An operator of small assembly and machine-tending cells needs a small six-axis industrial arm to pick, turn and place parts. It runs the cells two shifts a day and repairs them itself. Whatever wears must come out on site with hand tools, and running into an end of travel at full speed must cost a cheap part, not a main one.

The arm stands on an existing floor stand with a 220 mm square top, four M10 threads on a 174 mm square, and two 6 mm pins at (60, 88) and (-60, -88) mm from the centre, X forward. Existing tools have an 8 mm spigot, with five M3 screws and one 3 mm pin equally spaced on a 36 mm circle. Near the tool they need two 4 mm air lines at 6 bar and a 12-pole M12 connection. No cable or hose may hang outside. The operator's cabinet drives six 200 V servo axes.

Losing power must not let the arm fall or lose its zero, even during maintenance. The air is dry and indoor. Electrical equipment follows IEC 60204-1.

The maker assembles, grinds, mills and turns in house. It buys from moulders, foundries, forges, sheet-metal shops, extruders, printers, platers and drive makers.

| Target | Value |
|---|---|
| Yearly volume | 150 |
| Payload | 5 kg, centred up to 50 mm beyond the tool face |
| Reach, first axis to wrist centre | 700 mm |
| Speed of every joint | at least 180°/s |
| Turn of the first axis | at least 280° |
| Repeatability | ±0.03 mm |
| Mass | 35 kg |
| Motor rating, all axes | at most 1250 W |
| Fixed base behind the first axis, without mating plugs | at most 260 mm |
| Price without cabinet | about €9,000 |

The designer's answer:

**Reach and torque**

I start with the arm stretched out level. With the second axis 30 mm ahead of the first, an upper arm of 305 mm and a forearm of 365 mm set 25 mm above the elbow axis, the wrist centre lies at 30 + 305 + √(365² + 25²) = 701 mm. The tool face is 95 mm further out.

The payload alone then loads J2 with 5 × 9.81 × 0.816 = 40 N m. With the links I estimate 100 N m at J2 and 43 N m at J3. J5 carries about 7.5 N m. For shocks I take the payload at 3 g, which is 150 N at the flange.

Repeatability decides the reducers. A planetary gear with 3 arcminutes of play would move the wrist by 0.00087 × 701 = 0.6 mm, twenty times the limit. I take strain-wave units with their own crossed-roller bearings.

The power limit then sets the motors: 400, 400, 200, 100, 100 and 50 W, exactly 1250 W. With 75 % efficiency for direct drives and 70 % for belted ones:

| Axis | Drive | Rated / peak, N m | Speed |
|---|---|---|---|
| J1 | 80:1, belt 32:40 | 89 / 267 | 270°/s |
| J2 | 120:1, direct | 114 / 343 | 203°/s |
| J3 | 100:1, direct | 48 / 107 | 270°/s |
| J4 | 50:1, belt 30:40 | 14.9 / 34 | 324°/s |
| J5 | 80:1, belt 1:1 | 15 / 29 | 324°/s |
| J6 | 50:1, direct | 6 / 18 | 324°/s |

J1 and J3 run their motors fastest, at 4,500 rpm of the 5,000 allowed. J1 carries no weight. Against an estimated 9.6 kg m², rotors included, its peak torque reaches full speed in about 0.17 s.

**Forks, and how to close them**

Links set side by side would need simpler castings. But some 27 kg of arm and payload, 120 mm out of line, would put a steady 32 N m of tilt on J2. I put the links in one plane, in forks, with the reducer on the left and a second bearing on the right. Only the reducer locates each joint; the second bearing's outer ring floats in its seat.

At J2 and J3 a one-piece fork can't be assembled, because the drive and its trunnion sit on the link inside it. At the elbow, the reducer's output and the bearing journal span 130 mm, while the cheeks stand 110 mm apart. So the right cheeks of shoulder and upper arm are separate, screwed and dowelled. Each centres itself on its bearing first, and its dowel holes are reamed afterwards. The forearm's fork stays in one piece, because the J5 reducer and trunnion go in from outside.

The J2 and J3 motors lie across their joints and reach out through hollow trunnions, with 6819 bearings round them. The J2 motor's tail ends 114.5 mm from the middle, which is why the right shoulder cover is deep.

**Where the motors can't be on the axis**

Cables must pass through J1 and J4, so those reducers are hollow and their motors stand beside them on belts. The J1 motor stands upright 75 mm behind the axis, in a rear box 156 mm wide that passes between the heads of the rear foot bolts. The J4 motor hangs 88 mm below its axis, under the J3 motor.

At J5 the axis is taken: the J6 motor is 80 mm long and crosses it. The J5 motor therefore lies across the forearm, 144 mm nearer the elbow, where its mass also costs less torque.

**Castings at 150 a year**

Base, shoulder, upper arm, elbow, forearm, wrist and the two cheeks follow the arm's curves, and most are hollow. Milling the upper arm from solid would start with about 37 kg of aluminium (175 × 170 × 458 mm), for a link that weighs 10 kg with its drive. Die casting would need eight dies. At an assumed €30,000 each that is €1,600 an arm over a year's output, too much of a €9,000 price. I choose sand castings in A356, heat treated to T6, with 1° of draft, walls of about 4.5 to 6 mm, and 2 mm of stock on machined faces.

The same sum settles the covers. They are printed in PA12 powder with walls of about 2 to 4 mm, and need no tools. Flat plates are laser cut, from aluminium or steel; the J4 and J5 motor plates are steel because their M4 threads are only 4.76 mm deep. Trunnions, the J5 input shaft and the tool flange are C45, turned; the bearing journals are ground. The J4 ring, J4 output plate and J6 plate are milled from 6061. Reducers, motors, belts, small pulleys, bearings and connectors are bought.

**A crash should cost a post**

At J1 a lug on the shoulder meets a 15 mm post of soft S355 in a polyurethane bush. Peak drive torque gives 267 / 0.124 = 2.2 kN. About 45 mm above the post's blend, that is 2,200 × 45 / 331 = 299 MPa, below the 345 MPa yield of the 30 mm bar it is turned from, so the post stays straight. A 16 mm post would pass on up to 10 kN in a crash, and I estimate 180 MPa from that at one corner of the lug's blend, above the casting's 165 MPa yield. At 15 mm the post should bend at 10 × (15/16)³ = 8.2 kN at most, which gives 180 × (15/16)³ = 148 MPa. It bends further for that, and is then replaced.

J2 and J3 have aluminium dogs in arc slots, with replaceable polyurethane pads 20 mm thick. J5 has a hardened 6 mm pin between rubber pads. J6 turns more than once round, so a simple stop can't serve it. J4 is held to 320°, because 380° would leave no room for a stop either; the stops that both need are still to be designed. Until then the controller alone limits both.

**Fourteen lines through a turning arm**

Thirteen lines and an earth wire rise through J1 in an acetal tube of 29 mm bore. They loop under the covers at J2 and J3, where a saddle and tie hold them to each motor. Seven lines and the earth go on through J4. Their sections add up to 113 mm² in a 16.5 mm bore of 214 mm², so about half of it is free for twisting and for drawing plugs through. The two J6 leads lie in nearly two turns round J5, like a clock spring, so they bend and don't twist.

Every motor has a brake and an absolute encoder. Two lithium cells back up the encoders through a diode each, so one can be changed while the other holds the zero. One cell lasts 1,200 mAh / 0.3 mA = 4,000 hours switched off.

**Assembly and repair**

The arm is built from the base up: J1 drive, shoulder, upper arm with the J2 drive, and shoulder cheek. The elbow follows with J3 and J4 complete, and then the arm cheek. The forearm arrives with its wrist, slides over a square spigot and is drawn home by two M6 screws. The J5 motor and belt come next. The harness is drawn in last, small plugs first, and the covers close over it. Notches and pin holes reset the zero after a drive is changed.

**Check against the brief**

- Volume, 150: to be tested in the first series. The castings need only patterns and core boxes, and the printed and laser-cut parts no tooling.
- Payload: met on static torque, with J2 at 100 of 114 N m and J3 at 43 of 48. Motor heating over two shifts is to be tested, and the reducers' life worked out.
- Reach: met, 701 mm for 700.
- Speed: met; J2 is slowest at 203°/s, for 180.
- First axis: met, 330° for 280°.
- Repeatability: to be tested.
- Mass: missed. The links add up to 11 + 7.1 + 10 + 5.9 + 3.8 + 2 = 39.8 kg, by estimate. Forks with second bearings cost weight. A thread on the elbow takes a lifting eye. Would the buyer take 40 kg? If not, the castings, base included, must lose 4.8 kg, and some stiffness with it; the foundry must first say how thin it can pour them.
- Motor rating: met, 1250 W at 200 V.
- Base behind the axis: met, 231 mm of 260 to the ends of the sockets.
- Stand, tool pattern, air and M12 socket: met in size, by four 11 mm holes on a 174 mm square, 6 mm holes at (60, 88) and (-60, -88), an 8 mm bore with five M3 threads and a 3 mm hole on 36 mm, two 4 mm unions for 10 bar, and 12 pins.
- No cable or hose outside: met only from the base's sockets to those on the forearm. Beyond them, for up to 286 mm to the tool face, the tool's own cable and hoses cross the wrist outside. Would the buyer take that, and count those sockets as near the tool, or pay for hollow drives at J5 and J6? Those weigh more, so the arm's mass and J3, already at 43 of 48 N m, would have to be checked again.
- Power loss: brakes and backup cells are fitted; holding is to be tested. In maintenance it is missed in three cases: an unplugged encoder loses its count of turns, J4 and J5 have no brake while their belts are off, and J2 and J3 have none while their motors are out. J2 to J5 each need a locking pin that carries the joint meanwhile, and every motor an encoder that counts turns without a cell and that the cabinet can read. Where the pins sit and what they carry, and which such encoders the cabinet reads, must still be worked out. The model below has neither pins nor such encoders, nor the J4 and J6 stops and the moved screws and clip that this list asks for; they and the buyer's two answers hold up its release.
- IEC 60204-1: to be assessed. Every link up to the wrist is earthed, and the two J6 couplers can't be crossed. Power cores of 0.25 and 0.5 mm² lie under the 0.75 mm² it advises for strength: they must grow, or their strength be shown otherwise.
- Price: not costed; quotes for all pieces must be added up before release. Sand castings, printed covers and laser-cut plates serve it.
- Crash: to be tested, and missed at J4 and J6. At J1 the lug should stay whole, at 148 of 165 MPa by estimate. The shock that the stopping rotors send through the reducers isn't worked out yet, and must be. J4 has no hard stop, so a fault in the controller could tear the harness there. Its travel leaves 40° for one; where the stop sits, what cushions it and which cheap part gives way must still be worked out. J6 could tear the tool's own cable; it needs a stop that allows more than one turn.
- Repair on site: missed for the J1 motor, its belt and the harness in the base, and otherwise to be tested. The J4 harness twists 160° in 280 mm, about 570°/m, which is more than jacketed torsion cable is rated for, so it uses loose fine strands and is a wearing part. Its life isn't shown: it must be tested at that twist, and J4 given less travel or the harness a longer free run if it fails too soon. The J1 and J4 belts encircle the harness, which must be unplugged and drawn back to change them; with the present encoders that loses the zero. The J1 motor's clamp screws and the harness's clip in the base are reached from below, so those jobs may mean lifting the arm off its stand. Both must move to where a key reaches them from the rear box; their new places must be worked out round the motor and its belt.
- Environment: met for dry indoor air only, because the covers have no gaskets.

design.py (build123d, millimetres) builds the pieces and their assembly, and ends with product, the parts list, where each made piece names the folder of its shop programs. Its other words: bodies: what moves as one, the first standing still; joins: how the copies of a body hold; joints: a tree, each at 0 in the pose drawn; couples: gears, screws, belts and cables; cables: drawn only; order: each copy with the way it comes from, and how far; show: about six seconds of the product at work; stands: false if it is held, hung or bolted down; mounted: what a wall, door or bench holds; yearly: how many are made in a year; spec: the ratings, loads, sizes and flows of such a product; drives: what moves each axis; tools: tool points with their payload. Part 1 of 5:

FILE: design.py
"""Six-axis pedestal arm: 5 kg payload, 700 mm reach.

Every link is drawn with X forward, Y to the robot's left and Z up. Reducers and belts lie on the left of each fork, cables on the right.
"""

import math
from collections import defaultdict, namedtuple
from functools import cache

from build123d import *


# ---------------------------------------------------------------- Axes
J2_FORWARD, J2_HEIGHT = 30, 440
UPPER_ARM = 305  # J2 to J3
J4_OFFSET = 25  # J4 above J3
FOREARM = 365  # J3 to J5, along J4
FOREARM_PITCH, FLANGE_TURN = 30, 7
J2_RANGE, J3_RANGE, J5_RANGE = (-85, 125), (-185, 55), (-115, 115)  # forward and down are positive; from an upright arm and a level forearm

FORE, AFT, LEFT, RIGHT, UP, DOWN = (Vector(v) for v in ((1, 0, 0), (-1, 0, 0), (0, 1, 0), (0, -1, 0), (0, 0, 1), (0, 0, -1)))
ABOVE, BELOW = (Align.CENTER, Align.CENTER, Align.MIN), (Align.CENTER, Align.CENTER, Align.MAX)

# ---------------------------------------------------------------- Shop sizes
STOCK = 2  # on cast faces that are machined
DRAFT = math.tan(math.radians(1))
LEAD_IN = 0.5
EDGE_BREAK = 0.4  # the cut edges of the castings are broken by this much on the mill; the chamfers are not drawn
PRESS = 0.02  # interference of pins and bearing rings
BEARING_PLAY, BEARING_FLOAT = 0.04, 0.5  # each reducer locates its joint, so the outer ring of the second bearing slides in its seat
O_RING, O_GROOVE = 1.5, (2.1, 1.15)  # cord; width and depth of its groove
COVER_WALL = 3
PITCH = {2.5: 0.45, 3: 0.5, 4: 0.7, 5: 0.8, 6: 1, 8: 1.25, 10: 1, 12: 1.5, 16: 1.5}  # fine from M10
CLEARANCE = {3: 3.4, 4: 4.5, 5: 5.5, 6: 6.6, 8: 9}
HEAD = {2.5: (4.5, 2), 3: (5.5, 2.5), 4: (7, 3), 5: (8.5, 4), 6: (10, 5), 8: (13, 6)}  # ISO 4762: head, key
WASHERS, WAVE_WASHER = {3: (3.2, 7, 0.5), 4: (4.3, 9, 0.8), 5: (5.3, 10, 1), 6: (6.4, 12, 1.6)}, (4.3, 9, 0.5)  # ISO 7089; DIN 137, drawn flat
LARGE_WASHERS = {4: (4.3, 12, 1), 8: (8.4, 24, 2)}  # ISO 7093
INSERT = (5, 8)  # M4 heat-set insert: diameter, length
SLIP = 0.02  # play of a dowel in the piece that comes off
NOTCH, NOTCH_LENGTH = 6, 5  # zeroing notches, for a 6 mm pin
OVERRUN = 1.5  # degrees from the end of J5's range to its pad
PinStop = namedtuple("PinStop", "r angle d length proud depth pad")  # place and size of the pin, how far it stands out; depth of its slot, length of the pad at each end
DogStop = namedtuple("DogStop", "r wide angle long key m grip pad")  # radius and width of the slot; place and length of the dog, depth of its pocket, its two screws and their grip; length of the pad at each end
SLOT_DEPTH, SLOT_WALL, SLOT_CORNER, JOINT_GAP = 22, 5, 4.5, 1.5  # of the J2 and J3 stops
DOG_CORNER, DOG_ROOM, DOG_PLAY, DOG_OVERRUN = 3, 1, 0.03, 1  # room in its slot, play in its pocket, degrees from the end of a range to the pad
PAD_SHEET, PAD_ROOM = 20, 2  # the pads lie against the slot's outer wall, and bulge inward

# ---------------------------------------------------------------- Bought drives
Gear = namedtuple("Gear", "size od flange pcd n m body depth top face out_d out_pcd out_n out_m cover")  # z = 0 is the flange's input side
GEARS = {
    "J1": Gear(32, 147, 11, 132, 12, 5, 115, 32.5, 21, 25, 97, 72, 12, 5, 10),
    "J2": Gear(32, 147, 11, 132, 12, 5, 115, 32.5, 21, 25, 97, 76, 12, 6, 10),
    "J3": Gear(20, 95, 8, 84, 12, 3, 74, 20, 15, 19, 62, 48, 12, 5, 9),
    "J4": Gear(17, 84, 7, 74, 12, 3, 64, 28.5, 17, 20, 54, 40, 12, 3, 8),
    "J5": Gear(17, 62, 7, 56, 10, 3, 50, 0, 23, 26.5, 45, 30, 8, 4, 2),
    "J6": Gear(14, 68, 9, 60, 8, 3, 52, 3, 31, 37, 39, 22, 6, 4, 3),
}
G1, G2, G3, G4, G5, G6 = GEARS.values()
Dowel = namedtuple("Dowel", "d length r angle")  # half its length is pressed into the piece that an output drives; the rest slips into the output, between two of its screws
DOWELS = {"J1": Dowel(6, 14, G1.out_pcd / 2, 0), "J2": Dowel(6, 14, G2.out_pcd / 2, 0), "J3": Dowel(4, 10, G3.out_pcd / 2, 0),
          "J4": Dowel(3, 8, G4.out_pcd / 2, 0), "J5": Dowel(3, 8, G5.out_pcd / 2, 0), "J6": Dowel(3, 8, 16.5, 15)}
OUT_START = {joint: 0 if joint == "J6" else 180 / g.out_n for joint, g in GEARS.items()}
FLANGE_START = {"J1": 15, "J2": 15, "J3": 15, "J4": 0, "J5": 18, "J6": 22.5}
Hollow = namedtuple("Hollow", "bore shaft end_d end pcd m")  # input shaft of a hollow unit; end: below the flange
HOLLOW = {"J1": Hollow(36, 44, 54, 39.5, 45, 4), "J4": Hollow(19, 24, 32, 35.5, 25.5, 3)}
Frame = namedtuple("Frame", "side flange corner pilot spigot pcd m n shaft reach key end_m plug")  # plug: high, wide, long
FRAME_60 = Frame(60, 8, 80, 50, 3, 70, 5, 4, 14, 30, 5, 5, (9, 9, 12))
FRAME_40 = Frame(40, 6, 54, 30, 2.5, 46, 4, 2, 8, 25, 3, 3, (6, 9, 12))
MOTORS = {400: (FRAME_60, 115, 30, 22), 200: (FRAME_60, 97, 28, 22), 100: (FRAME_40, 102, 28, 18), 50: (FRAME_40, 80, 24, 18)}  # watts: frame, length, brake, encoder
Belt = namedtuple("Belt", "pitch width teeth motor gear")  # teeth of belt, motor pulley and reducer pulley
BELTS = {"J1": Belt(5, 9, 66, 32, 40), "J4": Belt(3, 6, 94, 30, 40), "J5": Belt(3, 6, 120, 24, 24)}
Tooth = namedtuple("Tooth", "land back groove depth tip")
TOOTH = {5: Tooth(0.57, 1.17, 3.175, 2.2, 0.5), 3: Tooth(0.38, 0.8, 1.984, 1.4, 0.3)}  # HTD 5M and 3M
PULLEY_HUB, PULLEY_FLANGE, TIP_SWEEP = 6, 1, 80
BIG_BEARING, WRIST_BEARING, INPUT_BEARING = (95, 120, 13), (35, 47, 7), (8, 16, 5)  # 6819, 6807 and 688: bore, outside, width
BEARING_FLANGE = (18, 1.1)  # of the F688: diameter, width
UNION_M = 10  # mounting thread of the air unions
BIG_CLIP, MIDDLE_CLIP, POWER_CLIP, ENCODER_CLIP = 22, 16, 10, 8

# ---------------------------------------------------------------- Base
FOOT, FOOT_HEIGHT, FOOT_CORNER = 200, 20, 8
FOOT_BOLTS, FOOT_HOLE = 174, 11
FOOT_DOWELS, FOOT_DOWEL = [(60, 88), (-60, -88)], (6, 10)  # H7, for the locating pins of the stand: diameter, depth
RELIEF_WIDTH, RELIEF_DEPTH = 70, 3
BASE_TOP, BASE_WALL = 247, 6
COLUMN = [(97.5, 24), (97, 40), (95.5, 70), (94, 120), (94.5, 155), (97, 195), (101.5, 226), (104.5, 240)]  # radius, height
COLUMN_ROOT, COLUMN_RIM = 99.4, 105
J1_SEAT, DECK = 226, 212  # top and underside of the reducer deck
BOTTOM_OPENING, BOTTOM_RECESS, BOTTOM_DEPTH, BOTTOM_PCD, BOTTOM_SHEET = 160, 184, 8, 172, 1.9
BOX_FACE, BOX_END, BOX_MIDDLE = -167, -205, 110
BOX_SECTION = [(0, 11), (47, 12), (71, 62), (78, 110), (78, 138), (74, 159), (63, 171), (33, 186), (0, 196)]  # it passes between the heads of the rear foot bolts
BOX_SCREWS = [(26, 179), (71, 118), (46, 26)]
BOX_SCREW_SEAT, BOX_SCALLOP = BOX_FACE - 28, 26
# The J1 hard stop is a post of ductile steel. It stays straight under the drive's peak torque; in a crash it bends at 8.2 kN at most, which spares both castings, and is replaced
POST_X, POST_D, POST_TOP = -124, 15, 278
POST_FOOT, POST_FLOOR, POST_MOUTH, POST_BOSS = 30, 186, 218, 22  # diameter, floor and mouth of its socket, half width of the buttress
POST_BLEND, POST_SCREW_Z = 4, 207  # from foot to shank; height of the set screw
BUFFER = (30, POST_TOP - POST_MOUTH - POST_BLEND)  # polyurethane sleeve, kept on the post by a screw and washer; the lug meets it at 169 degrees
BASE_EARTHS = [(-58, 68), (58, 68)]  # the incoming earth has a stud to itself
BASE_CLIP_AT, BASE_CLIP_SEAT = (0, -61), 56
J1_STANDOFFS, J1_STANDOFF, J1_PLATE, J1_PLATE_TAIL = [(-22, 47), (-22, -47), (40, 30), (40, -30)], 25, 7.94, 57
TENSION_SCREWS = [(56, 158), (-56, 158)]
J1_BELT_HEIGHT, PULLEY_ROOM = 181.5, (62, 192)  # diameter and top of the room under the hump in the box's roof
PANEL, PANEL_SHEET, PANEL_Z, PANEL_SCREWS = (124, 66), 4.76, 92, (112, 54)  # connector plate
SOCKETS, SOCKET_HOLE, AIR_INLETS = (-28, 28), 36, (-14, 14)
BOARD, BOARD_HOLES, BOARD_Z, BOARD_X = (60, 36), (52, 28), 140, BOX_END + 10
CELL, CELL_Z, CELL_Y = (14.5, 25), 43, 9  # two 1/2 AA cells

# ---------------------------------------------------------------- Shoulder
SKIRT_BOTTOM, SHOULDER_WALL = 248, 6
LOBE, LOBE_CROWN = 85, (87.5, 17.5, 122)  # the lobes are barrel-shaped: radius at the middle, and how much less at what distance
SHOULDER_ROWS = [(246, 106, 106, 106, 0), (288, 106, 106, 106, 0), (320, 109, 108, 113, 0), (355, 115, 113, 146, 11), (395, 123, 120, 195, 30),
                 (440, 128, 124, 240, 32), (490, 127, 121, 250, 30), (530, 119, 114, 250, 30)]  # height, to the right, to the left, half length, middle
SHOULDER_NECK = [(-104, 332, -42), (-125, 276, 12), (-125, 240, 12), (135, 240, 12), (135, 276, 12), (115, 332, -42)]
SHOULDER_GAP, SHOULDER_FLOOR, SHOULDER_SOLE = 63, 323, 260  # half width and floor of the fork; inside of the sole
CHEEK_FOOT, CHEEK_OUT = 273, 81
CHEEK_SCREWS, CHEEK_DOWELS = [(31, 284), (-31, 284), (50, 307), (-50, 307)], [(33, 306), (-33, 306)]
CHEEK_WINDOW = (40, 30, 297)  # wide, high, height of its middle
LUG = [(98, 258), (132, 258), (132, 269), (111, 286), (98, 286)]
LUG_ROOT, LUG_TIP, LUG_EDGE, LUG_BLEND, FLOOR_FILLET = 22, 15, 2, 4, 6
LUG_BACKING = [(103, 29), (88, 12)]  # half plan of the pad behind the lug, from the sole up to the neck
FLOOR_COVER = [(64, 30), (36, 55), (-36, 55), (-64, 30)]
FLOOR_SCREWS = [(59, 27), (33, 50), (-33, 50), (-59, 27)]
FLOOR_WINDOW, FLOOR_COVER_HEIGHT = 90, 24
COVER_SCREW_R, COVER_SCREW_SEAT = 65, 114
COVER_LOW_SCREWS = [(58, 354, 99), (-46, 354, 99), (45, 283, 90), (-45, 283, 90)]  # x, z, seat
PAD, PAD_AT, PAD_FACE, PAD_HOLES = (52, 28), (8, 328), 122, 30
CAP_SEAT, CAP_D, CAP_PCD, CAP_OPENING = 112, 122, 110, 96
J2_WEB = 80  # outside of the web that takes the J2 output
J2_STOP = DogStop(71, 18, -100, 40, 6, 6, 19, 55)  # its dog is on the cheek, its slot in the arm's hub
SHOULDER_EARTH = (-26, 342)

# ---------------------------------------------------------------- Upper arm, from J2
HUB_FACE, ARM_WALL, ELBOW_LOBE = 61.5, 5.5, 68
ARM_SIDE = [(0, 0, LOBE), (165, 140, -125), (240, 165, -200), (0, UPPER_ARM, ELBOW_LOBE), (-358, 175, -300)]
ARM_ROWS = [(-95, 61), (70, 61), (95, 63), (112, 68.5), (134, 78), (160, 89.5), (190, 99), (225, 105), (270, 108), (385, 108)]  # height, half width
ARM_CROWN, ARM_EDGE = 3, 5  # the flanks fall off by this much at 65 from the middle; radius of their edges
CHANNEL, CHANNEL_DEPTH = [(8, 55), (10, 72), (19, 102), (33, 137), (51, 176), (56, 215)], 2  # half width, height
FORK_GAP, FORK_ROOT = 55, 154
FORK_RIDGE, FORK_FALL = -36, 45  # behind this place the root of the fork falls at this angle
ARM_JOINT, ARM_JOINT_FOOT, ARM_JOINT_TOP = 64, 123, 196  # where the cheek is screwed on
ARM_SCREWS = [(31, 133, 71), (-50, 133, 71), (31, 181, 85), (-50, 181, 85)]  # x, z, seat
ARM_DOWELS = [(17, 128.5), (-26, 128.5)]
ARM_WINDOW = (52, 46, -10, 163)  # wide, high, middle
OVAL_SEAT, OVAL_R, OVAL_TAIL, OVAL_TILT = 102, 66, 116, 10
OVAL_SCREWS = [(30, 50), (-30, 50), (58.5, 0), (-58.5, 0), (49, -54), (-49, -54), (0, -108)]
OVAL_CROWN = [(0, 0), (4, 0.5), (6.5, 4), (10, 16), (12.5, 34), (13.5, 54)]  # height, inset
J2_SEAT, J3_SEAT, J3_WEB = 45, 42, 69
J2_RING, J2_RING_JOIN = 12, 60  # thickness of the ring for the J2 reducer; up to this height it is one with the hub's wall
J3_STOP = DogStop(55, 16, 25, 30, 5, 5, 21, 33)  # its dog is on the elbow, its slot in the arm's left cheek
J3_ZERO, ZERO_PIN = (0, -J3_STOP.r), 5  # a pin passes between the pads, through arm and elbow, when the forearm is square to the arm
ARM_CLIP_AT, ARM_EARTH, ARM_CLIP_SEAT = (3, 226), (18, 240), 75
TRUNNION = (119, 7, 99, 2.5, 89, 107)  # flange, its thickness, shoulder, its length, bore, bolt circle
TRUNNION_SPIGOT = (97, 2.5)
ADAPTER = (82, 12, 66, 53)  # outside, thickness, bolt circle, bore of its two O-rings
PORT = (12, 10)  # plugged ports on J2 and J3, for grease and for the screw in the motor's shaft: thread, length of the plug

# ---------------------------------------------------------------- Elbow, from the J4 axis above J3
ELBOW_FACE, ELBOW_BOSS, ELBOW_WALL = 53.5, [(69.5, 41), (69.5, 50), (67, 52.5)], 5  # the bosses: radius, distance from the middle
ELBOW_ROWS = [(-107, -57, 90, 49.5, 14), (-45, -58.5, 97, 51, 14), (-J4_OFFSET, -59, 97.5, 51.5, 14), (27, -58, 96.5, 47.5, 10), (38, -53, 96.3, 46.5, 10), (45, -44, 96, 40, 8)]  # height, back, front, half width, corner
ELBOW_BOTTOM, ELBOW_BACK, J4_SEAT = -105, -59, 101
NECK_X, NECK = 82, [(37, -62), (50.7, -46), (51.3, -J4_OFFSET), (46.5, 35), (38, 44.8)]  # where the flanks begin to run in to the band
TOP_BARS, TOP_BAR = (16, 70), (12, 74, 52)  # places; long, wide, height of their face
TRAY_SCREWS, TRAY_SCREW_Y, TRAY_DEPTH, TRAY_SEAT = (76, 20, -39), 44, 15, 8
LID, LID_Z, LID_SCREWS, LID_SHEET = (80, 70), -8, (70, 60), 1.9
BAND, BAND_CORNER, BAND_SPLIT, BAND_END = 90, 10, 114, 127
RING_SCREWS = 68
SPIGOT, SPIGOT_CORNER, SPIGOT_END, SPIGOT_BORE, SPIGOT_PLAY = 76, 5, 153, 50, 0.05
J4_NOTCH = 22  # from the middle of the band's top
J4_STANDOFFS, J4_STANDOFF, THIN_PLATE = [(27, 8), (-27, 8), (27, -8), (-27, -8)], 20, 4.76
J4_CLAMPS = (28, -28)  # the two screws that hold the belt's tension, beside the motor
J4_BELT_X = 63
EYE_BOLT = (8, 15, 20)  # for a DIN 580 lifting eye in the rear bar: thread, its depth, seat
ELBOW_EARTH, ELBOW_EARTH_SEAT = (18, -16), -51  # under the lid

# ---------------------------------------------------------------- Forearm
ROOT_GAP = 0.2  # the forearm bears on the spigot's end, not on the band
FOREARM_ROWS = [(BAND_END + ROOT_GAP - STOCK, 44.5, 45, 0.5, 10), (150, 48, 46, 1, 11), (170, 55, 47.5, 1.5, 11), (190, 63.5, 49, 2, 9), (215, 66, 49, 2.5, 5),
                (284, 67, 48, 2, 4), (365, 67, 45.6, 1, 4), (415, 67, 44, 1, 4)]  # place, half width, half height, crown, chamfer
FOREARM_WALL, FOREARM_SIDE, WRIST_LOBE = 4.5, 62, 45
WRIST_GAP, CROTCH, CROTCH_GAP, CROTCH_STEP = 42.5, 252, 39.5, 294
SIDE_COVER = [(201, -36, 12), (284, 0, 47.6), (FOREARM, 0, 44.8), (284, 0, 47.6), (201, 36, 12), (222, 0, 36)]
SIDE_CROWN = [(0, 0), (3, 0.4), (5, 3), (7.5, 8), (12.5, 15), (14.5, 22)]  # height, inset
SIDE_SCREWS = [(202, 42.5), (202, -42.5), (282, 42), (282, -42), (363, 39.5), (363, -39.5), (404.5, 0)]
ROOT_SCREW_X, ROOT_SCREW_Z, ROOT_SCREW_SEAT = 147, 32, 44.5
DRAW_SCREWS, ROOT_FLANGE, ROOT_OPENING = [(-20, 25), (20, -25)], 8, 48  # two M6 draw the forearm's inner flange onto the spigot's end
J5_SEAT, J5_RECESS, J5_PLATE_SEAT, J5_BELT_Y = 50, 72, 46, 66.5
J5_TRAVEL, PULLEY_GAP = 3, 2.3  # of the motor in its slots; between the J5 pulleys and the cover
J5_STOP = PinStop(31, 180, 6, 14, 6.5, 6, 13)
INPUT_COVER = (2, 3, 46, 2)  # of the J5 reducer: thickness of rim and hub, diameter of the hub, length of the spigot
RETAINER, RETAINER_SCREWS, INPUT_SPACER = (44, 14.5, 1.21), 36, (8.1, 11, 2)  # outside, bore and thickness of the bearing's retainer, its bolt circle; ring between bearing and pulley
J5_PLATE_SCREWS = [(-7, 31), (-7, -31), (15, 31), (15, -31)]  # from the motor
WRIST_TRUNNION = (64, 4, 48, 38, 26, 56)  # flange, its thickness, pilot, shoulder, bore, bolt circle
OUTLET_FACE, TOOL_SOCKET_AT, AIR_OUTLETS = 53, (182, -8), [(174, 20), (190, 20)]
TOOL_FLANGE, TOOL_SCREWS, TOOL_HOLE = (26, 3), 20, 12  # flange of the angled M12 socket, the square of its screws, the way of its cable
FOREARM_CLIP_AT, COUPLERS_AT, FOREARM_EARTH, BAY_SEAT = (250, -35), (304, -19), (298, 28), 55  # in the right bay

# ---------------------------------------------------------------- Wrist, from J5
WRIST_FACE, WRIST_NOSE, WRIST_TAIL, WRIST_ROOM = 41, 39, 63, 30
NOSE_BLEND = (32, 25)  # between barrel and nose: place, radius
WRIST_WEB = 25.5  # inside of the web that takes the J5 output
GUIDE, GUIDE_FLANGE, GUIDE_LEDGE = (24.6, 21.4, 54.5, 69), 2, 2.5  # J5 cable guide: outside, bore, end of its tube and of its finger; its flange
GUIDE_NOTCH = (16, 23.4, 8, 3)  # two in that ledge take the guide's dogs: from radius, to radius, wide, corner
GUIDE_FINGER, GUIDE_TIE, GUIDE_PLAY = (-220, -118), -135, 0.25  # angles of the finger's edges and of its tie
LEAD_TIE, LEAD_LAYERS, LEAD_R = (2.5, 1), {"P6": 60.5, "E6": 66}, 16  # width and thickness of that tie; the planes of the two leads' coils, and their radius under it
J6_PLATE, J6_PLATE_CORNER, J6_PLATE_THICK = 76, 5, 11
J6_PLATE_SCREWS = [(a * p, b * q) for p, q in ((31.5, 24), (24, 31.5)) for a in (1, -1) for b in (1, -1)]
FLANGE_D, FLANGE_THICK, FLANGE_PCD, FLANGE_BORE, FLANGE_PILOT = 44, 8, 36, 8, 10
TOOL_HOLES, TOOL_DOWEL = 6, 3  # the lowest hole is H7: it clocks the tool, and takes the pin that zeroes J6 against the hole in the J6 plate


# ================================================================ Sketch helpers
def side(y):
    """The plane across the arm at y; its sketches are drawn in X and Z."""
    return Plane((0, y, 0), FORE, RIGHT)


def station(x):
    """The plane along the arm at x; its sketches are drawn in Y and Z."""
    return Plane((x, 0, 0), LEFT, FORE)


def level(z):
    return Plane.XY.offset(z)


def facing(at, out):
    """A place whose z points along out."""
    return Location(Plane(at, LEFT if abs(out.X) > 0.5 else FORE, out))


def on(plane, points):
    return [plane.from_local_coords((p[0], p[1], 0)) for p in points]


def polar(r, angle):
    return r * math.cos(math.radians(angle)), r * math.sin(math.radians(angle))


def circle_of(pcd, n, start=0):
    return [polar(pcd / 2, start + k * 360 / n) for k in range(n)]


def corners(a, b):
    return [(a / 2, b / 2), (-a / 2, b / 2), (-a / 2, -b / 2), (a / 2, -b / 2)]


def both_sides(points):
    return [*points, *((x, -y) for x, y in reversed(points))]


def ring(at, out, pcd, n, start=0):
    return on(Plane(facing(at, out)), circle_of(pcd, n, start))


def contour(circles, inset=0.0):
    """The outline that runs anticlockwise round circles (x, y, r) in arcs and tangents; a negative r is a hollow."""
    circles = [(Vector(x, y), r - inset) for x, y, r in circles]
    pairs = list(zip(circles, circles[1:] + circles[:1]))
    normals = [math.atan2((b - a).Y, (b - a).X) - math.acos((r - s) / (b - a).length) for (a, r), (b, s) in pairs]
    edges = []
    for ((a, r), (b, s)), before, after in zip(pairs, normals[-1:] + normals, normals):
        sweep = (after - before) % math.tau if r > 0 else -((before - after) % math.tau)
        ways = [Vector(math.cos(t), math.sin(t)) for t in (before, before + sweep / 2, after)]
        edges += [Edge.make_three_point_arc(*(a + w * r for w in ways)), Edge.make_line(a + ways[2] * r, b + ways[2] * s)]
    return Face(Wire(edges))


def mirrored(half, *middle):
    """An outline from its circles on the -y side, and the one at its +x end."""
    return [*half, *middle, *((x, -y, r) for x, y, r in reversed(half))]


def rounded(x0, x1, y0, y1, r):
    return contour([(x0 + r, y0 + r, r), (x1 - r, y0 + r, r), (x1 - r, y1 - r, r), (x0 + r, y1 - r, r)])


def polygon(points):
    return Face(Wire.make_polygon(points))


def octagon(size, corner):
    a, b = size / 2, size / 2 - corner
    return polygon(both_sides([(a, b), (b, a), (-b, a), (-a, b)]))


def disc(d, x=0, y=0):
    return Pos(x, y) * Face(Wire.make_circle(d / 2))


def arc_slot(x, y, r, start, end, width):
    """A slot of that width whose round ends lie at two angles about x, y."""
    def point(radius, angle, along=0.0):
        return Vector(x, y) + Vector(polar(radius, angle)) + Vector(polar(along, angle + 90))
    half, middle = width / 2, (start + end) / 2
    arcs = [(point(r + half, start), point(r + half, middle), point(r + half, end)), (point(r + half, end), point(r, end, half), point(r - half, end)),
            (point(r - half, end), point(r - half, middle), point(r - half, start)), (point(r - half, start), point(r, start, -half), point(r + half, start))]
    return Face(Wire([Edge.make_three_point_arc(*arc) for arc in arcs]))


def arc_bar(inner, outer, start, end, corner):
    """The part of a ring that lies between two angles, with rounded corners."""
    a, b = (Edge.make_three_point_arc(*(polar(r, angle) for angle in (start, (start + end) / 2, end))) for r in (inner, outer))
    bar = Face(Wire([b, Edge.make_line(b @ 1, a @ 1), a, Edge.make_line(a @ 0, b @ 0)]))
    return bar.fillet_2d(corner, bar.vertices())


def eased(rows, count):
    """Rows at even steps of their first column, on curves that pass through the given ones without overshoot."""
    rates = [[(v - u) / (b[0] - a[0]) for u, v in zip(a, b)] for a, b in zip(rows, rows[1:])]
    slopes = [rates[0], *([2 * p * q / (p + q) if p * q > 0 else 0 for p, q in zip(a, b)] for a, b in zip(rates, rates[1:])), rates[-1]]
    out = []
    for i in range(count):
        s = rows[0][0] + (rows[-1][0] - rows[0][0]) * i / (count - 1)
        k = max(j for j in range(len(rows) - 1) if rows[j][0] <= s)
        h = rows[k + 1][0] - rows[k][0]
        t = (s - rows[k][0]) / h
        out.append([(1 + 2 * t) * (1 - t) ** 2 * a + t * (1 - t) ** 2 * h * p + t * t * (3 - 2 * t) * b + t * t * (t - 1) * h * q
                    for a, b, p, q in zip(rows[k], rows[k + 1], slopes[k], slopes[k + 1])])
    return out


# ================================================================ Solid helpers
def lofted(sections, ruled=False):
    return Solid.make_loft([s.outer_wire() for s in sections], ruled)


def across(outline, y0, y1):
    """A side view, extruded from y0 to y1."""
    return Solid.extrude(side(y0) * outline, LEFT * (y1 - y0))


def along(outline, x0, x1):
    """An end view, extruded from x0 to x1."""
    return Solid.extrude(station(x0) * outline, FORE * (x1 - x0))


def upright(outline, z0, z1):
    """A plan, extruded from z0 to z1."""
    return Solid.extrude(level(z0) * outline, UP * (z1 - z0))


def block(x0, x1, y0, y1, z0, z1):
    return Solid.make_box(x1 - x0, y1 - y0, z1 - z0, Plane((x0, y0, z0)))


Via = namedtuple("Via", "r z")  # a point of a profile through which an arc runs from the one before to the one after


def turned(profile):
    """A profile of (radius, z), revolved."""
    edges = [Edge.make_three_point_arc(a, b, c) if isinstance(b, Via) else Edge.make_line(a, b)
             for a, b, c in zip(profile[-1:] + profile, profile, profile[1:] + profile[:1]) if not isinstance(a, Via) and a != b]
    return Solid.revolve(Plane.XZ * Face(Wire(edges)), 360, Axis.Z)


def cut(*solids):
    add(list(solids), mode=Mode.SUBTRACT)


def keep(solid):
    add(solid, mode=Mode.INTERSECT)


# ================================================================ Machined features
# Each one cuts the part that is being built, and is kept in FEATURES with its sizes, from which the programs are written.
Feature = namedtuple("Feature", "kind name out spots d depth outline lead fit through", defaults=(None, 0, False, False))
FEATURES = []


def sink(feature, profile):
    FEATURES.append(feature)
    with Locations(*(facing(spot, feature.out) for spot in feature.spots)):
        add(turned(profile), mode=Mode.SUBTRACT)


def point_of(d):
    """Length of a 118 degree drill point."""
    return d / 2 / math.tan(math.radians(59))


def faced(name, at, out):
    """Mills a flat through the point at."""
    outline = facing(at, out) * polygon(corners(1200, 1200))
    FEATURES.append(Feature("face", name, out, [Vector(at) + out * STOCK], 0, STOCK, outline))
    cut(Solid.extrude(outline, out * (STOCK + 1)))


def pocketed(name, outline, out, depth, fit=False):
    """Mills a pocket down to the outline, which lies on its floor."""
    FEATURES.append(Feature("pocket", name, out, [outline.center() + out * depth], 0, depth, outline, fit=fit))
    cut(Solid.extrude(outline, out * depth))


def bored(name, spots, out, d, depth, lead=0, fit=False):
    """Flat-bottomed bores; spots lie on their mouths."""
    mouth = [(d / 2 + lead, 0), (d / 2, -lead)] if lead else [(d / 2, 0)]
    sink(Feature("bore", name, out, [Vector(s) for s in spots], d, depth, None, lead, fit), [(0, 0), *mouth, (d / 2, -depth), (0, -depth)])


def drilled(name, spots, out, d, depth):
    """Through holes in a wall of that depth."""
    sink(Feature("drill", name, out, spots, d, depth, through=True), [(0, 0), (d / 2, 0), (d / 2, -depth - 0.5), (0, -depth - 0.5 - point_of(d))])


def reamed(name, spots, out, d, depth, through=False):
    core, floor = round(d - 0.2, 1), depth + 1
    sink(Feature("ream", name, out, spots, d, depth, None, 0.3, True, through),
         [(0, 0), (d / 2 + 0.3, 0), (d / 2, -0.3), (d / 2, -depth), (core / 2, -depth), (core / 2, -floor), (0, -floor - point_of(core))])


def tapped(name, spots, out, m, depth, through=False):
    """Metric threads, coarse up to M8; a blind one is drilled two pitches deeper."""
    depth += 2 * PITCH[m] * through
    core, floor = round(m - PITCH[m], 1), depth + 2 * PITCH[m]
    sink(Feature("tap", name, out, spots, m, depth, through=through), [(0, 0), (m / 2, 0), (m / 2, -depth), (core / 2, -depth), (core / 2, -floor), (0, -floor - point_of(core))])


def back_faced(name, spots, out, d, width):
    """Seats behind a flange, cut by a disc cutter that goes in through the opening between them."""
    FEATURES.append(Feature("back", name, out, spots, d, width))
    plane = Plane(spots[0], z_dir=out)
    cut(Solid.extrude(plane * contour([(x, y, d / 2) for x, y, _ in map(plane.to_local_coords, spots)]), out * -width))


def o_groove(z, out, bore):
    """The groove of an O-ring in the face at z."""
    wide, deep = O_GROOVE
    pocketed("O-ring groove", level(z - deep * out.Z) * (disc(bore + O_RING + wide) - disc(bore + O_RING - wide)).faces()[0], out, deep)


def zero_notch(at, out, away):
    """One of a pair of notches in two edges across a joint: a pin lies in both only at the joint's zero."""
    floor = Plane(Vector(at) - out * NOTCH_LENGTH, away, out)
    pocketed("zeroing notch", floor * contour([(0, 0, NOTCH / 2), (NOTCH, 0, NOTCH / 2)]), out, NOTCH_LENGTH)


def output_holes(joint, at, out, wall):
    """Screw holes and dowel hole in the wall that a reducer's output bears on."""
    g, dowel = GEARS[joint], DOWELS[joint]
    drilled(f"{joint} output", ring(at, out, g.out_pcd, g.out_n, OUT_START[joint]), out, CLEARANCE[g.out_m], wall)
    reamed(f"{joint} dowel", ring(at, out, 2 * dowel.r, 1), out, dowel.d - PRESS, wall + 1, True)


def holes(spots, out, d, depth):
    """Plain holes in a printed, laser-cut or bought piece."""
    with Locations(*(facing(spot, out) for spot in spots)):
        Cylinder(d / 2, depth, align=BELOW, mode=Mode.SUBTRACT)


def posts(spots, out, d, height):
    with Locations(*(facing(spot, out) for spot in spots)):
        Cylinder(d / 2, height, align=ABOVE)


def shifted(spots, way):
    return [spot + way for spot in spots]


def belt_centres(belt):
    """Distance between the two pulleys' axes."""
    r1, r2, c = belt.gear * belt.pitch / math.tau, belt.motor * belt.pitch / math.tau, 100
    for _ in range(20):
        a = math.asin((r1 - r2) / c)
        c = (belt.pitch * belt.teeth - r1 * (math.pi + 2 * a) - r2 * (math.pi - 2 * a)) / (2 * math.cos(a))
    return c


J1_CENTRES, J4_CENTRES, J5_CENTRES = (belt_centres(b) for b in BELTS.values())
J5_MOTOR_X = FOREARM - J5_CENTRES

# ================================================================ Base
J1_BOLTS = ring((0, 0, J1_SEAT), UP, G1.pcd, G1.n, 15)
BOTTOM_BOLTS = ring((0, 0, BOTTOM_DEPTH), DOWN, BOTTOM_PCD, 6, 30)
BOX_BOLTS = on(station(BOX_FACE), [(s * y, z) for y, z in BOX_SCREWS for s in (1, -1)])
TENSION_BOLTS, BASE_STUDS = on(station(BOX_FACE), TENSION_SCREWS), on(station(BOX_FACE), BASE_EARTHS)
J1_MOTOR_FACE = J1_SEAT - G1.depth - J1_STANDOFF - J1_PLATE
JACK_Z = J1_MOTOR_FACE + J1_PLATE / 2
PANEL_BOLTS = on(station(BOX_END), [(y, PANEL_Z + z) for y, z in corners(*PANEL_SCREWS)])
BOARD_BOLTS = on(station(BOARD_X), [(y, BOARD_Z + z) for y, z in corners(*BOARD_HOLES)])
CELL_X = BOX_END + 4 + CELL[0] / 2 + 0.25
CLAMP_X = CELL_X + CELL[0] / 2 + 0.25
CLAMP_BOLTS = on(station(CLAMP_X), [(s * (CELL_Y + 14), CELL_Z) for s in (1, -1)])


def box_section(size=1.0):
    """End view of the rear box, scaled about its middle."""
    edges = []
    for way in (1, -1):
        p = [(way * y * size, BOX_MIDDLE + (z - BOX_MIDDLE) * size) for y, z in BOX_SECTION]
        edges += [Edge.make_line(*p[0:2]), Edge.make_three_point_arc(*p[1:4]), Edge.make_line(*p[3:5]), Edge.make_three_point_arc(*p[4:7]), Edge.make_three_point_arc(*p[6:9])]
    return Face(Wire(edges))


def outward(y, z, by):
    """A point of the rear box's end view, moved away from its middle."""
    way = Vector(y, z - BOX_MIDDLE).normalized()
    return y + way.X * by, z + way.Y * by


def post_buttress():
    """It stands on the box's roof and reaches a little below it; the top falls from the parting and the underside rises from it."""
    low, high, fall = POST_FLOOR - BASE_WALL, POST_MOUTH + STOCK, POST_BOSS * 2 * DRAFT
    with BuildPart() as buttress:
        add(upright(contour([(POST_X, 0, POST_BOSS), (-80, 0, POST_BOSS)]), low, high))
        keep(along(polygon([(0, low), (POST_BOSS + 1, low + fall), (POST_BOSS + 1, high - fall), (0, high), (-POST_BOSS - 1, high - fall), (-POST_BOSS - 1, low + fall)]), -160, -50))
    return buttress.part


@cache
def base_skin():
    half, top = FOOT / 2, BASE_TOP + STOCK
    centre, lean, hump = half - FOOT_CORNER, half * DRAFT, PULLEY_ROOM[0] / 2 + BASE_WALL
    with BuildPart() as skin:
        add(upright(contour([(x, y, FOOT_CORNER) for x, y in both_sides([(centre, centre), (-centre, centre)])[:2] + [(-centre - lean, 0), (-centre, -centre), (centre, -centre), (centre + lean, 0)]]), -STOCK, 30))
        keep(along(polygon([(-110, -9), (110, -9), (110, FOOT_HEIGHT - 0.8), (0, FOOT_HEIGHT + 1), (-110, FOOT_HEIGHT - 0.8)]), -110, 110))  # the top falls from the parting
        with BuildSketch(Plane.XZ):
            with BuildLine():
                Polyline(COLUMN[-1], (COLUMN_RIM, top), (0, top), (0, 15), (COLUMN_ROOT, 15), (COLUMN_ROOT, FOOT_HEIGHT + 1.2))
                RadiusArc((COLUMN_ROOT, FOOT_HEIGHT + 1.2), COLUMN[0], 3.2)
                Spline(*COLUMN)
            make_face()
        revolve(axis=Axis.Z)
        add(along(box_section(), BOX_FACE - STOCK, -10))
        add(lofted([side(y) * rounded(-J1_CENTRES - hump - 1 + abs(y) / hump, -60, 150, PULLEY_ROOM[1] + BASE_WALL + 1 - abs(y) / hump, 4) for y in (-hump, 0, hump)], True))
        add(post_buttress())
    return skin.part


@cache
def base_room():
    inner = [(r - BASE_WALL, z) for r, z in COLUMN[1:6]]
    with BuildPart() as room:
        with BuildSketch(Plane.XZ):
            with BuildLine():
                Spline(*inner)
                Polyline(inner[-1], (92, DECK - 4), (88, DECK), (G1.body / 2 - STOCK, DECK), (G1.body / 2 - STOCK, J1_SEAT + STOCK), (G1.od / 2 + 4, J1_SEAT + STOCK), (G1.od / 2 + 8, J1_SEAT - 4),
                         (90, J1_SEAT - 4), (95, J1_SEAT), (97, BASE_TOP + 6), (0, BASE_TOP + 6), (0, -6), (BOTTOM_OPENING / 2, -6), (BOTTOM_OPENING / 2, 21), (87, 22), (91, 26), inner[0])
            make_face()
        revolve(axis=Axis.Z)
        with BuildPart() as tunnel:
            add(along(box_section(0.93), BOX_FACE - 6, 0))
            cut(block(BOX_FACE - 8, 0, -90, 90, 0, FOOT_HEIGHT))
            cut(*(along(contour([(y, z, 7), (*outward(y, z, 12), 7)]), BOX_FACE - 8, BOX_FACE + 14) for _, y, z in BOX_BOLTS + TENSION_BOLTS + BASE_STUDS))
            cut(post_buttress())
        add(upright(disc(PULLEY_ROOM[0], -J1_CENTRES), 160, PULLEY_ROOM[1]))
        x, y = BASE_CLIP_AT
        cut(upright(contour([(x, y, 6), (x, -100, 6)]), BASE_CLIP_SEAT - STOCK, BASE_CLIP_SEAT + 9))
    return room.part


def make_base():
    with BuildPart() as base:
        add(base_skin())
        cut(base_room())
        faced("sole", (0, 0, 0), DOWN)
        pocketed("relief", level(RELIEF_DEPTH) * rounded(-RELIEF_WIDTH / 2, RELIEF_WIDTH / 2, -150, 150, 12), DOWN, RELIEF_DEPTH)
        bored("recess of the bottom plate", [(0, 0, 0)], DOWN, BOTTOM_RECESS, BOTTOM_DEPTH)
        tapped("bottom plate", BOTTOM_BOLTS, DOWN, 4, 8)
        drilled("foot bolts", on(level(0), corners(FOOT_BOLTS, FOOT_BOLTS)), DOWN, FOOT_HOLE, FOOT_HEIGHT)
        reamed("locating holes", on(level(0), FOOT_DOWELS), DOWN, *FOOT_DOWEL)
        bored("seat of the cable clip", on(level(BASE_CLIP_SEAT - 3), [BASE_CLIP_AT]), DOWN, 14, 3)
        tapped("cable clip", on(level(BASE_CLIP_SEAT), [BASE_CLIP_AT]), DOWN, 4, 9, True)
        faced("rim", (0, 0, BASE_TOP), UP)
        zero_notch((0, COLUMN_RIM, BASE_TOP), UP, LEFT)
        bored("reducer seat", [(0, 0, J1_SEAT + STOCK + 1)], UP, G1.od + 12, STOCK + 1)
        bored("reducer pilot", [(0, 0, J1_SEAT)], UP, G1.body + 0.03, J1_SEAT - DECK + 1, LEAD_IN, True)
        tapped("reducer", J1_BOLTS, UP, G1.m, J1_SEAT - DECK, True)
        bored("mouth of the post's socket", [(POST_X, 0, POST_MOUTH + STOCK + 1)], UP, POST_FOOT + 5, STOCK + 1)
        bored("socket of the stop post", [(POST_X, 0, POST_MOUTH)], UP, POST_FOOT, POST_MOUTH - POST_FLOOR, LEAD_IN, True)
        faced("rear face", (BOX_FACE, 0, 0), AFT)
        tapped("set screw of the stop post", [Vector(POST_X - POST_BOSS, 0, POST_SCREW_Z)], AFT, 6, POST_BOSS - POST_FOOT / 2, True)
        tapped("rear cover", BOX_BOLTS, AFT, 4, 9)
        tapped("tension bar", TENSION_BOLTS, AFT, 4, 9)
        tapped("earth studs", BASE_STUDS, AFT, 4, 9)
    return base.part


def make_rear_cover():
    inside = BOX_END + 4
    with BuildPart() as cover:
        outer = lofted([station(x) * box_section(size) for x, size in ((BOX_FACE, 1), (inside, 0.995), (BOX_END, 0.97))], True)
        add(outer)
        cut(along(box_section(0.95), inside, BOX_FACE + 1))
        scallops = [outward(y, z, BOX_SCALLOP / 2 - 5) for _, y, z in BOX_BOLTS]
        posts(on(station(BOX_FACE), scallops), AFT, BOX_SCALLOP + 2 * COVER_WALL, BOX_FACE - BOX_END)
        keep(outer)
        holes(on(station(BOX_END), scallops), AFT, BOX_SCALLOP, BOX_SCREW_SEAT - BOX_END)
        holes(BOX_BOLTS, FORE, CLEARANCE[4], BOX_FACE - BOX_END)
        cut(along(rounded(-PANEL[0] / 2 + 11, PANEL[0] / 2 - 11, PANEL_Z - 23, PANEL_Z + 23, 6), BOX_END - 1, inside + 1))
        posts(PANEL_BOLTS, FORE, 11, 13)
        holes(PANEL_BOLTS, AFT, INSERT[0], INSERT[1] + 2)
        posts(BOARD_BOLTS, AFT, 7, BOARD_X - inside + 1)
        holes(BOARD_BOLTS, FORE, 2.3, 8.5)
        add(along(rounded(-CELL_Y - 19, CELL_Y + 19, CELL_Z - 15, CELL_Z + 15, 3), inside - 1, CLAMP_X))  # cradle of the cells
        for y in (CELL_Y, -CELL_Y):
            cut(upright(contour([(CELL_X, y, CELL[0] / 2 + 0.25), (CELL_X + 20, y, CELL[0] / 2 + 0.25)]), CELL_Z - CELL[1] / 2 - 0.3, CELL_Z + CELL[1] / 2 + 0.3))
            cut(block(CELL_X - 2, CELL_X + 20, y - 2, y + 2, CELL_Z, CELL_Z + 20))  # way of the leads
        holes(CLAMP_BOLTS, FORE, 2.3, 10)
    return cover.part


# ================================================================ Shoulder
J2_AT = (J2_FORWARD, J2_HEIGHT)
J1_OUT = J1_SEAT + G1.face
J2_OUT = J2_SEAT + G2.face
J1_OUT_BOLTS = ring((0, 0, SHOULDER_SOLE), UP, G1.out_pcd, G1.out_n, OUT_START["J1"])
J2_OUT_BOLTS = ring((J2_FORWARD, J2_WEB, J2_HEIGHT), LEFT, G2.out_pcd, G2.out_n, OUT_START["J2"])
CAP_BOLTS = ring((J2_FORWARD, CAP_SEAT, J2_HEIGHT), LEFT, CAP_PCD, 8, 22.5)
FLOOR_BOLTS = on(level(SHOULDER_FLOOR), both_sides(FLOOR_SCREWS))
PAD_INSERTS = on(side(-PAD_FACE), [(PAD_AT[0] + s * PAD_HOLES / 2, PAD_AT[1]) for s in (1, -1)])
J1_TUBE = (33, 29, 54, 44, 156)  # outside, bore, flange, bolt circle, height of its lower end
COVER_SCREWS = [(J2_FORWARD + x, J2_HEIGHT + z, COVER_SCREW_SEAT) for x, z in (polar(COVER_SCREW_R, -28 + 45 * k) for k in range(6))] + COVER_LOW_SCREWS


def window(wide, high, x, z):
    return rounded(x - wide / 2, x + wide / 2, z - high / 2, z + high / 2, 8)


def shoulder_side(y, wall):
    """Side view of the shoulder at y: the lobe, the hollows of the neck, and corners that lie outside the skirt."""
    radius, fall, reach = LOBE_CROWN
    draft = (abs(y) - SHOULDER_GAP) * DRAFT
    return contour([(*J2_AT, radius - fall * (abs(y) / reach) ** 3), *((x, z, r - draft) for x, z, r in SHOULDER_NECK)], wall)


@cache
def shoulder_form(wall=0.0):
    """Shoulder, cheek and cover as one body, or what lies a wall inside it."""
    sections = []
    for z, right, left, half, middle in eased(SHOULDER_ROWS, 22):
        sections.append(Pos(middle, (left - right) / 2, z) * disc(2).transform_geometry(Matrix([[half - wall, 0, 0, 0], [0, (left + right) / 2 - wall, 0, 0], [0, 0, 1, 0]])))
    with BuildPart() as form:
        add(lofted(sections))
        keep(lofted([side(y) * shoulder_side(y, wall) for y in range(-140, 141, 20)]))
    return form.part


@cache
def shoulder_skin():
    with BuildPart() as skin:
        add(shoulder_form())
        cut(along(rounded(-160, SHOULDER_GAP, SHOULDER_FLOOR + STOCK, 600, FLOOR_FILLET), -150, 150), block(-150, 150, -160, -SHOULDER_GAP - STOCK, CHEEK_FOOT + STOCK, 600))
        cut(lofted([side(CAP_SEAT + STOCK + rise) * disc(CAP_D + 4 + rise, *J2_AT) for rise in (0, 14)], True))  # recess of the cap
        with BuildPart() as lug:
            add(across(polygon(LUG), -LUG_ROOT, LUG_ROOT))
            keep(upright(polygon(both_sides([(LUG[1][0] + 1, LUG_TIP / 2), (LUG[0][0] - 1, LUG_ROOT / 2)])), SKIRT_BOTTOM, SHOULDER_FLOOR))
            fillet(lug.edges(), LUG_EDGE)
        fillet(skin.edges(Select.NEW), LUG_BLEND)
    return skin.part


@cache
def shoulder_room():
    wall = SHOULDER_WALL
    with BuildPart() as room:
        add(shoulder_form(wall))
        cut(block(-150, 150, -160, SHOULDER_GAP + wall + 2, SHOULDER_FLOOR - wall - 2, 600), block(-150, 150, -160, 12 - SHOULDER_GAP, CHEEK_FOOT - wall, 600), block(-150, 150, -160, 160, 200, SKIRT_BOTTOM + 8))
        cut(upright(disc(G1.out_d + 12), 200, SHOULDER_SOLE + STOCK), across(disc(G2.body + 10, *J2_AT), SHOULDER_GAP, J2_WEB + STOCK))
        cut(block(-150, 150, CAP_SEAT - 9, 160, 300, 600))  # rim for the cap's screws
        cut(upright(polygon(both_sides(LUG_BACKING)), SKIRT_BOTTOM, SHOULDER_FLOOR))
        add(across(disc(CAP_OPENING, *J2_AT), J2_WEB + STOCK + 6, 135))
        add(across(disc(G2.out_d - 2 * STOCK, *J2_AT), SHOULDER_GAP - 5, J2_OUT - STOCK))
        add(upright(disc(FLOOR_WINDOW), SHOULDER_FLOOR - 20, SHOULDER_FLOOR + 10))
        add(upright(disc(J1_TUBE[0] - 5), 235, 280))
        add(across(window(*CHEEK_WINDOW[:2], 0, CHEEK_WINDOW[2]), -75, -40))
    return room.part

def make_shoulder():
    with BuildPart() as shoulder:
        add(shoulder_skin())
        cut(shoulder_room())
        faced("sole", (0, 0, SKIRT_BOTTOM), DOWN)
        bored("J1 pilot", [(0, 0, SKIRT_BOTTOM)], DOWN, G1.out_d + 0.03, J1_OUT - SKIRT_BOTTOM, LEAD_IN, True)
        bored("bore of the cable tube", [(0, 0, J1_OUT)], DOWN, J1_TUBE[0] + 0.1, 13)
        output_holes("J1", (0, 0, J1_OUT), DOWN, SHOULDER_SOLE + STOCK - J1_OUT)
        zero_notch((0, COLUMN_RIM, SKIRT_BOTTOM), DOWN, LEFT)
        pocketed("floor of the fork", level(SHOULDER_FLOOR) * rounded(-200, 200, -170, SHOULDER_GAP - FLOOR_FILLET - 1, 45), UP, STOCK + 1)
        bored("seat of the J1 screws", [(0, 0, SHOULDER_SOLE + 4)], UP, G1.out_pcd + 12, 4)
        tapped("cable tube", ring((0, 0, SHOULDER_SOLE), UP, J1_TUBE[3], 3), UP, 3, 6.5)
        tapped("floor cover", FLOOR_BOLTS, UP, 3, 8, True)
        pocketed("face for the cheek", side(-SHOULDER_GAP) * rounded(-130, 130, CHEEK_FOOT, 360, 12), RIGHT, 44)
        tapped("cheek", on(side(-SHOULDER_GAP), CHEEK_SCREWS), RIGHT, 6, 12, True)
        reamed("cheek dowels", on(side(-SHOULDER_GAP), CHEEK_DOWELS), RIGHT, 6 - PRESS, 8)
        bored("room for the J2 housing", on(side(SHOULDER_GAP - 1), [J2_AT]), RIGHT, G2.body + 3, J2_SEAT + G2.top + 2 - SHOULDER_GAP)
        bored("J2 pilot", on(side(J2_SEAT + G2.top + 1), [J2_AT]), RIGHT, G2.out_d + 0.03, G2.face - G2.top - 1, LEAD_IN, True)
        output_holes("J2", (J2_FORWARD, J2_OUT, J2_HEIGHT), RIGHT, J2_WEB + STOCK - J2_OUT)
        zero_notch((J2_FORWARD - LOBE, SHOULDER_GAP, J2_HEIGHT), RIGHT, AFT)
        bored("seat of the cap", on(side(CAP_SEAT + 3), [J2_AT]), LEFT, CAP_D + 2, 3)
        tapped("cap", CAP_BOLTS, LEFT, 4, 9, True)
        bored("seat of the J2 screws", on(side(J2_WEB + 4), [J2_AT]), LEFT, G2.out_pcd + 14, 4)
        tapped("port", on(side(J2_WEB), [J2_AT]), LEFT, PORT[0], J2_WEB - J2_OUT, True)
    return shoulder.part


def bearing_seat(centre, face):
    """Seat of a 6819 bearing in the inner face of a right cheek."""
    outside, depth = BIG_BEARING[1], BIG_BEARING[2] + 1 + BEARING_FLOAT
    bored("bearing seat", on(side(-face), [centre]), LEFT, outside + BEARING_PLAY, depth, LEAD_IN, True)
    bored("bearing shoulder", on(side(-face - depth), [centre]), LEFT, outside - 7, 6)


def dog_outline(stop, play=0.0, inward=0):
    """A stop dog or its pocket, on +x from the joint's axis."""
    half, turn = stop.wide / 2 - DOG_ROOM - play, math.degrees((stop.long / 2 - play) / stop.r)
    return arc_bar(stop.r - half - inward, stop.r + half, -turn, turn, DOG_CORNER)


def dog_screws(stop, x=0, y=0, angle=0):
    return [(x + u, y + v) for u, v in (polar(stop.r, angle + way * math.degrees(stop.long / 4 / stop.r)) for way in (-1, 1))]


def dog_height(stop):
    return stop.key + JOINT_GAP + SLOT_DEPTH - DOG_ROOM


def pad_span(stop):
    return math.degrees(stop.pad / (stop.r + PAD_ROOM / 2))


def slot_ends(stop, turns):
    """The angles at which a dog's slot ends. turns: how far the dog goes round in it, anticlockwise as seen from the right."""
    beyond = math.degrees(stop.long / 2 / stop.r) + DOG_OVERRUN + pad_span(stop)
    return stop.angle + min(turns) - beyond, stop.angle + max(turns) + beyond


def dog_slot(stop, turns, stock=0.0):
    (start, end), half, short = slot_ends(stop, turns), stop.wide / 2 - stock, math.degrees(stock / stop.r)
    return arc_bar(stop.r - half, stop.r + half, start + short, end - short, SLOT_CORNER)


def slot_walls(stop):
    """The ring of metal in which a dog's slot lies."""
    return (disc(2 * (stop.r + SLOT_WALL) + stop.wide) - disc(2 * (stop.r - SLOT_WALL) - stop.wide)).faces()[0]


def make_stop_dog(stop):
    height = dog_height(stop)
    with BuildPart() as dog:
        add(upright(dog_outline(stop, DOG_PLAY), 0, height))
        chamfer(dog.faces().sort_by(Axis.Z)[0].edges(), LEAD_IN)
        drilled("screws", on(level(0), dog_screws(stop)), DOWN, CLEARANCE[stop.m], height)
        bored("heads", on(level(height), dog_screws(stop)), UP, HEAD[stop.m][0] + 1, height - stop.grip)
    return dog.part


def make_j2_stop_dog():
    return make_stop_dog(J2_STOP)


def make_j3_stop_dog():
    return make_stop_dog(J3_STOP)


@cache
def shoulder_cheek_skin():
    with BuildPart() as skin:
        add(shoulder_form())
        inner, outer, foot = STOCK - SHOULDER_GAP, -CHEEK_OUT - STOCK, CHEEK_FOOT + 0.3 - STOCK
        keep(along(polygon([(outer, foot + (inner - outer) * DRAFT), (inner, foot), (inner, 600), (outer, 600)]), -150, 150))
    return skin.part


@cache
def shoulder_cheek_room():
    """The bearing's bore and the cable window, drafted from the inner face."""
    def opening(outline):
        return lofted([side(y) * outline(grow) for y, grow in ((-58, 0), (-86, 1))], True)
    wide, high, z = CHEEK_WINDOW
    return [opening(lambda grow: disc(BIG_BEARING[1] - 13 + 2 * grow, *J2_AT)), opening(lambda grow: window(wide + 2 * grow, high + 2 * grow, 0, z))]


SHOULDER_CLIP_AT = (16, 340)


def make_shoulder_cheek():
    with BuildPart() as cheek:
        add(shoulder_cheek_skin())
        cut(*shoulder_cheek_room())
        faced("inner face", (0, -SHOULDER_GAP, 0), LEFT)
        bearing_seat(J2_AT, SHOULDER_GAP)
        pocketed("pocket of the stop dog", side(-SHOULDER_GAP - J2_STOP.key) * Pos(*J2_AT) * Rot(0, 0, J2_STOP.angle) * dog_outline(J2_STOP), LEFT, J2_STOP.key)
        reamed("dowels", on(side(-SHOULDER_GAP), CHEEK_DOWELS), LEFT, 6 + SLIP, CHEEK_OUT + 0.2 - SHOULDER_GAP, True)
        drilled("cheek screws", on(side(-SHOULDER_GAP), CHEEK_SCREWS), LEFT, CLEARANCE[6], 11)
        faced("outer face", (0, -CHEEK_OUT, 0), RIGHT)
        pocketed("lower edge", side(0.3 - SHOULDER_GAP) * rounded(-120, 120, CHEEK_FOOT - 30, CHEEK_FOOT + 0.3, 12), RIGHT, 19)
        bored("heads of the cheek screws", on(side(-CHEEK_OUT), CHEEK_SCREWS), RIGHT, 11, 8)
        tapped("stop dog", on(side(-CHEEK_OUT), dog_screws(J2_STOP, *J2_AT, J2_STOP.angle)), RIGHT, J2_STOP.m, CHEEK_OUT - SHOULDER_GAP - J2_STOP.key, True)
        tapped("cover", on(side(-CHEEK_OUT), COVER_SCREWS), RIGHT, 4, 8.5)
        tapped("cable clip", on(side(-CHEEK_OUT), [SHOULDER_CLIP_AT]), RIGHT, 4, 8.5)
        tapped("earth stud", on(side(-CHEEK_OUT), [SHOULDER_EARTH]), RIGHT, 4, 8.5)
    return cheek.part


def scallops(r, under):
    """The notches that run outward from the shoulder cover's screws, to a depth under their seats."""
    for x, z, seat in COVER_SCREWS:
        out = Vector(x - J2_FORWARD, z - J2_HEIGHT).normalized() if z > 380 else Vector(math.copysign(1, x), 0) if z > 300 else Vector(0, -1)
        yield across(contour([(x, z, r), (x + 20 * out.X, z + 20 * out.Y, r)]), -150, under - seat)


def make_shoulder_cover():
    bounds = block(-150, 150, -160, -CHEEK_OUT, CHEEK_FOOT + 0.3, 600)
    with BuildPart() as room:
        add(shoulder_form(COVER_WALL))
        cut(block(-150, 150, -160, 160, 200, CHEEK_FOOT + COVER_WALL))
        holes(on(side(-70), COVER_SCREWS), LEFT, 17, 80)
        cut(*scallops(8.3, COVER_WALL))
    with BuildPart() as cover:
        add(shoulder_form())
        keep(bounds)
        add(across(Pos(*PAD_AT) * disc(1).transform_geometry(Matrix([[PAD[0], 0, 0, 0], [0, PAD[1], 0, 0], [0, 0, 1, 0]])), -PAD_FACE, -100))
        cut(room.part)
        holes(PAD_INSERTS, RIGHT, INSERT[0], INSERT[1] + 1)
        cut(*scallops(6, 0))
        holes(on(side(-CHEEK_OUT), COVER_SCREWS), LEFT, CLEARANCE[4], 40)
    return cover.part


def dished(outline, crown, screws, m, seat):
    """A domed cover on z = 0: outline(inset) at each height of its crown, hollowed, with a sunk boss at each screw, whose recess is open to the rim."""
    run = [sum(math.dist(a, b) for a, b in zip(crown[:k], crown[1:])) for k in range(len(crown))]
    rows = [row[1:] for row in eased([(s, *point) for s, point in zip(run, crown)], 20)]
    rim = outline(0).outer_wire()
    outward_ = [(spot, (rim.closest_points(spot)[0] - spot).normalized()) for spot in on(level(0), screws)]

    def notches(width, floor):
        return [upright(contour([(*tuple(spot + out * k)[:2], width / 2) for k in (0, 12)]), floor, 40) for spot, out in outward_]
    with BuildPart() as room:
        add(lofted([level(z - COVER_WALL - 0.2) * outline(inset + COVER_WALL / 2) for z, inset in rows]))
        cut(*notches(HEAD[m][0] + 6, -5))
    with BuildPart() as cover:
        add(lofted([level(z) * outline(inset) for z, inset in rows]))
        cut(room.part)
        cut(*notches(HEAD[m][0] + 2.5, seat))
        holes(on(level(0), screws), DOWN, CLEARANCE[m], 40)
    return cover.part


def make_shoulder_cap():
    return dished(lambda inset: disc(CAP_D - 2 * inset), [(0, 0), (4, 0.5), (6.5, 4), (9, 16), (10.5, 34), (11, 48)], circle_of(CAP_PCD, 8, 22.5), 4, 3)


def make_floor_cover():
    def outline(inset):
        long, wide = FLOOR_COVER[0][0], FLOOR_COVER[1][1]
        return contour([(x * (1 - (inset + 3) / long), y * (1 - (inset + 3) / wide), 3) for x, y in both_sides(FLOOR_COVER)])
    with BuildPart() as cover:
        add(upright(outline(0), 0, 8))
        add(lofted([level(7) * outline(10), level(FLOOR_COVER_HEIGHT) * outline(16)], True))
        cut(lofted([level(-1) * outline(11), level(FLOOR_COVER_HEIGHT - COVER_WALL) * outline(18)], True))
        holes(on(level(0), both_sides(FLOOR_SCREWS)), DOWN, CLEARANCE[3], 8)
    return cover.part


# ================================================================ Upper arm
J3_AT = (0, UPPER_ARM)
J3_OUT = J3_SEAT + G3.face
J2_BOLTS = ring((0, J2_SEAT, 0), LEFT, G2.pcd, G2.n, 15)
J3_OUT_BOLTS = ring((0, J3_WEB, UPPER_ARM), LEFT, G3.out_pcd, G3.out_n, OUT_START["J3"])
J2_TURNS, J3_TURNS = J2_RANGE, [-limit for limit in J3_RANGE]  # of the two stop dogs in the arm's slots
J2_SLOT_FLOOR, J3_SLOT_FLOOR = SLOT_DEPTH - HUB_FACE, FORK_GAP + SLOT_DEPTH
OVAL_PLACE = Pos(*J3_AT) * Rot(0, 0, -OVAL_TILT)
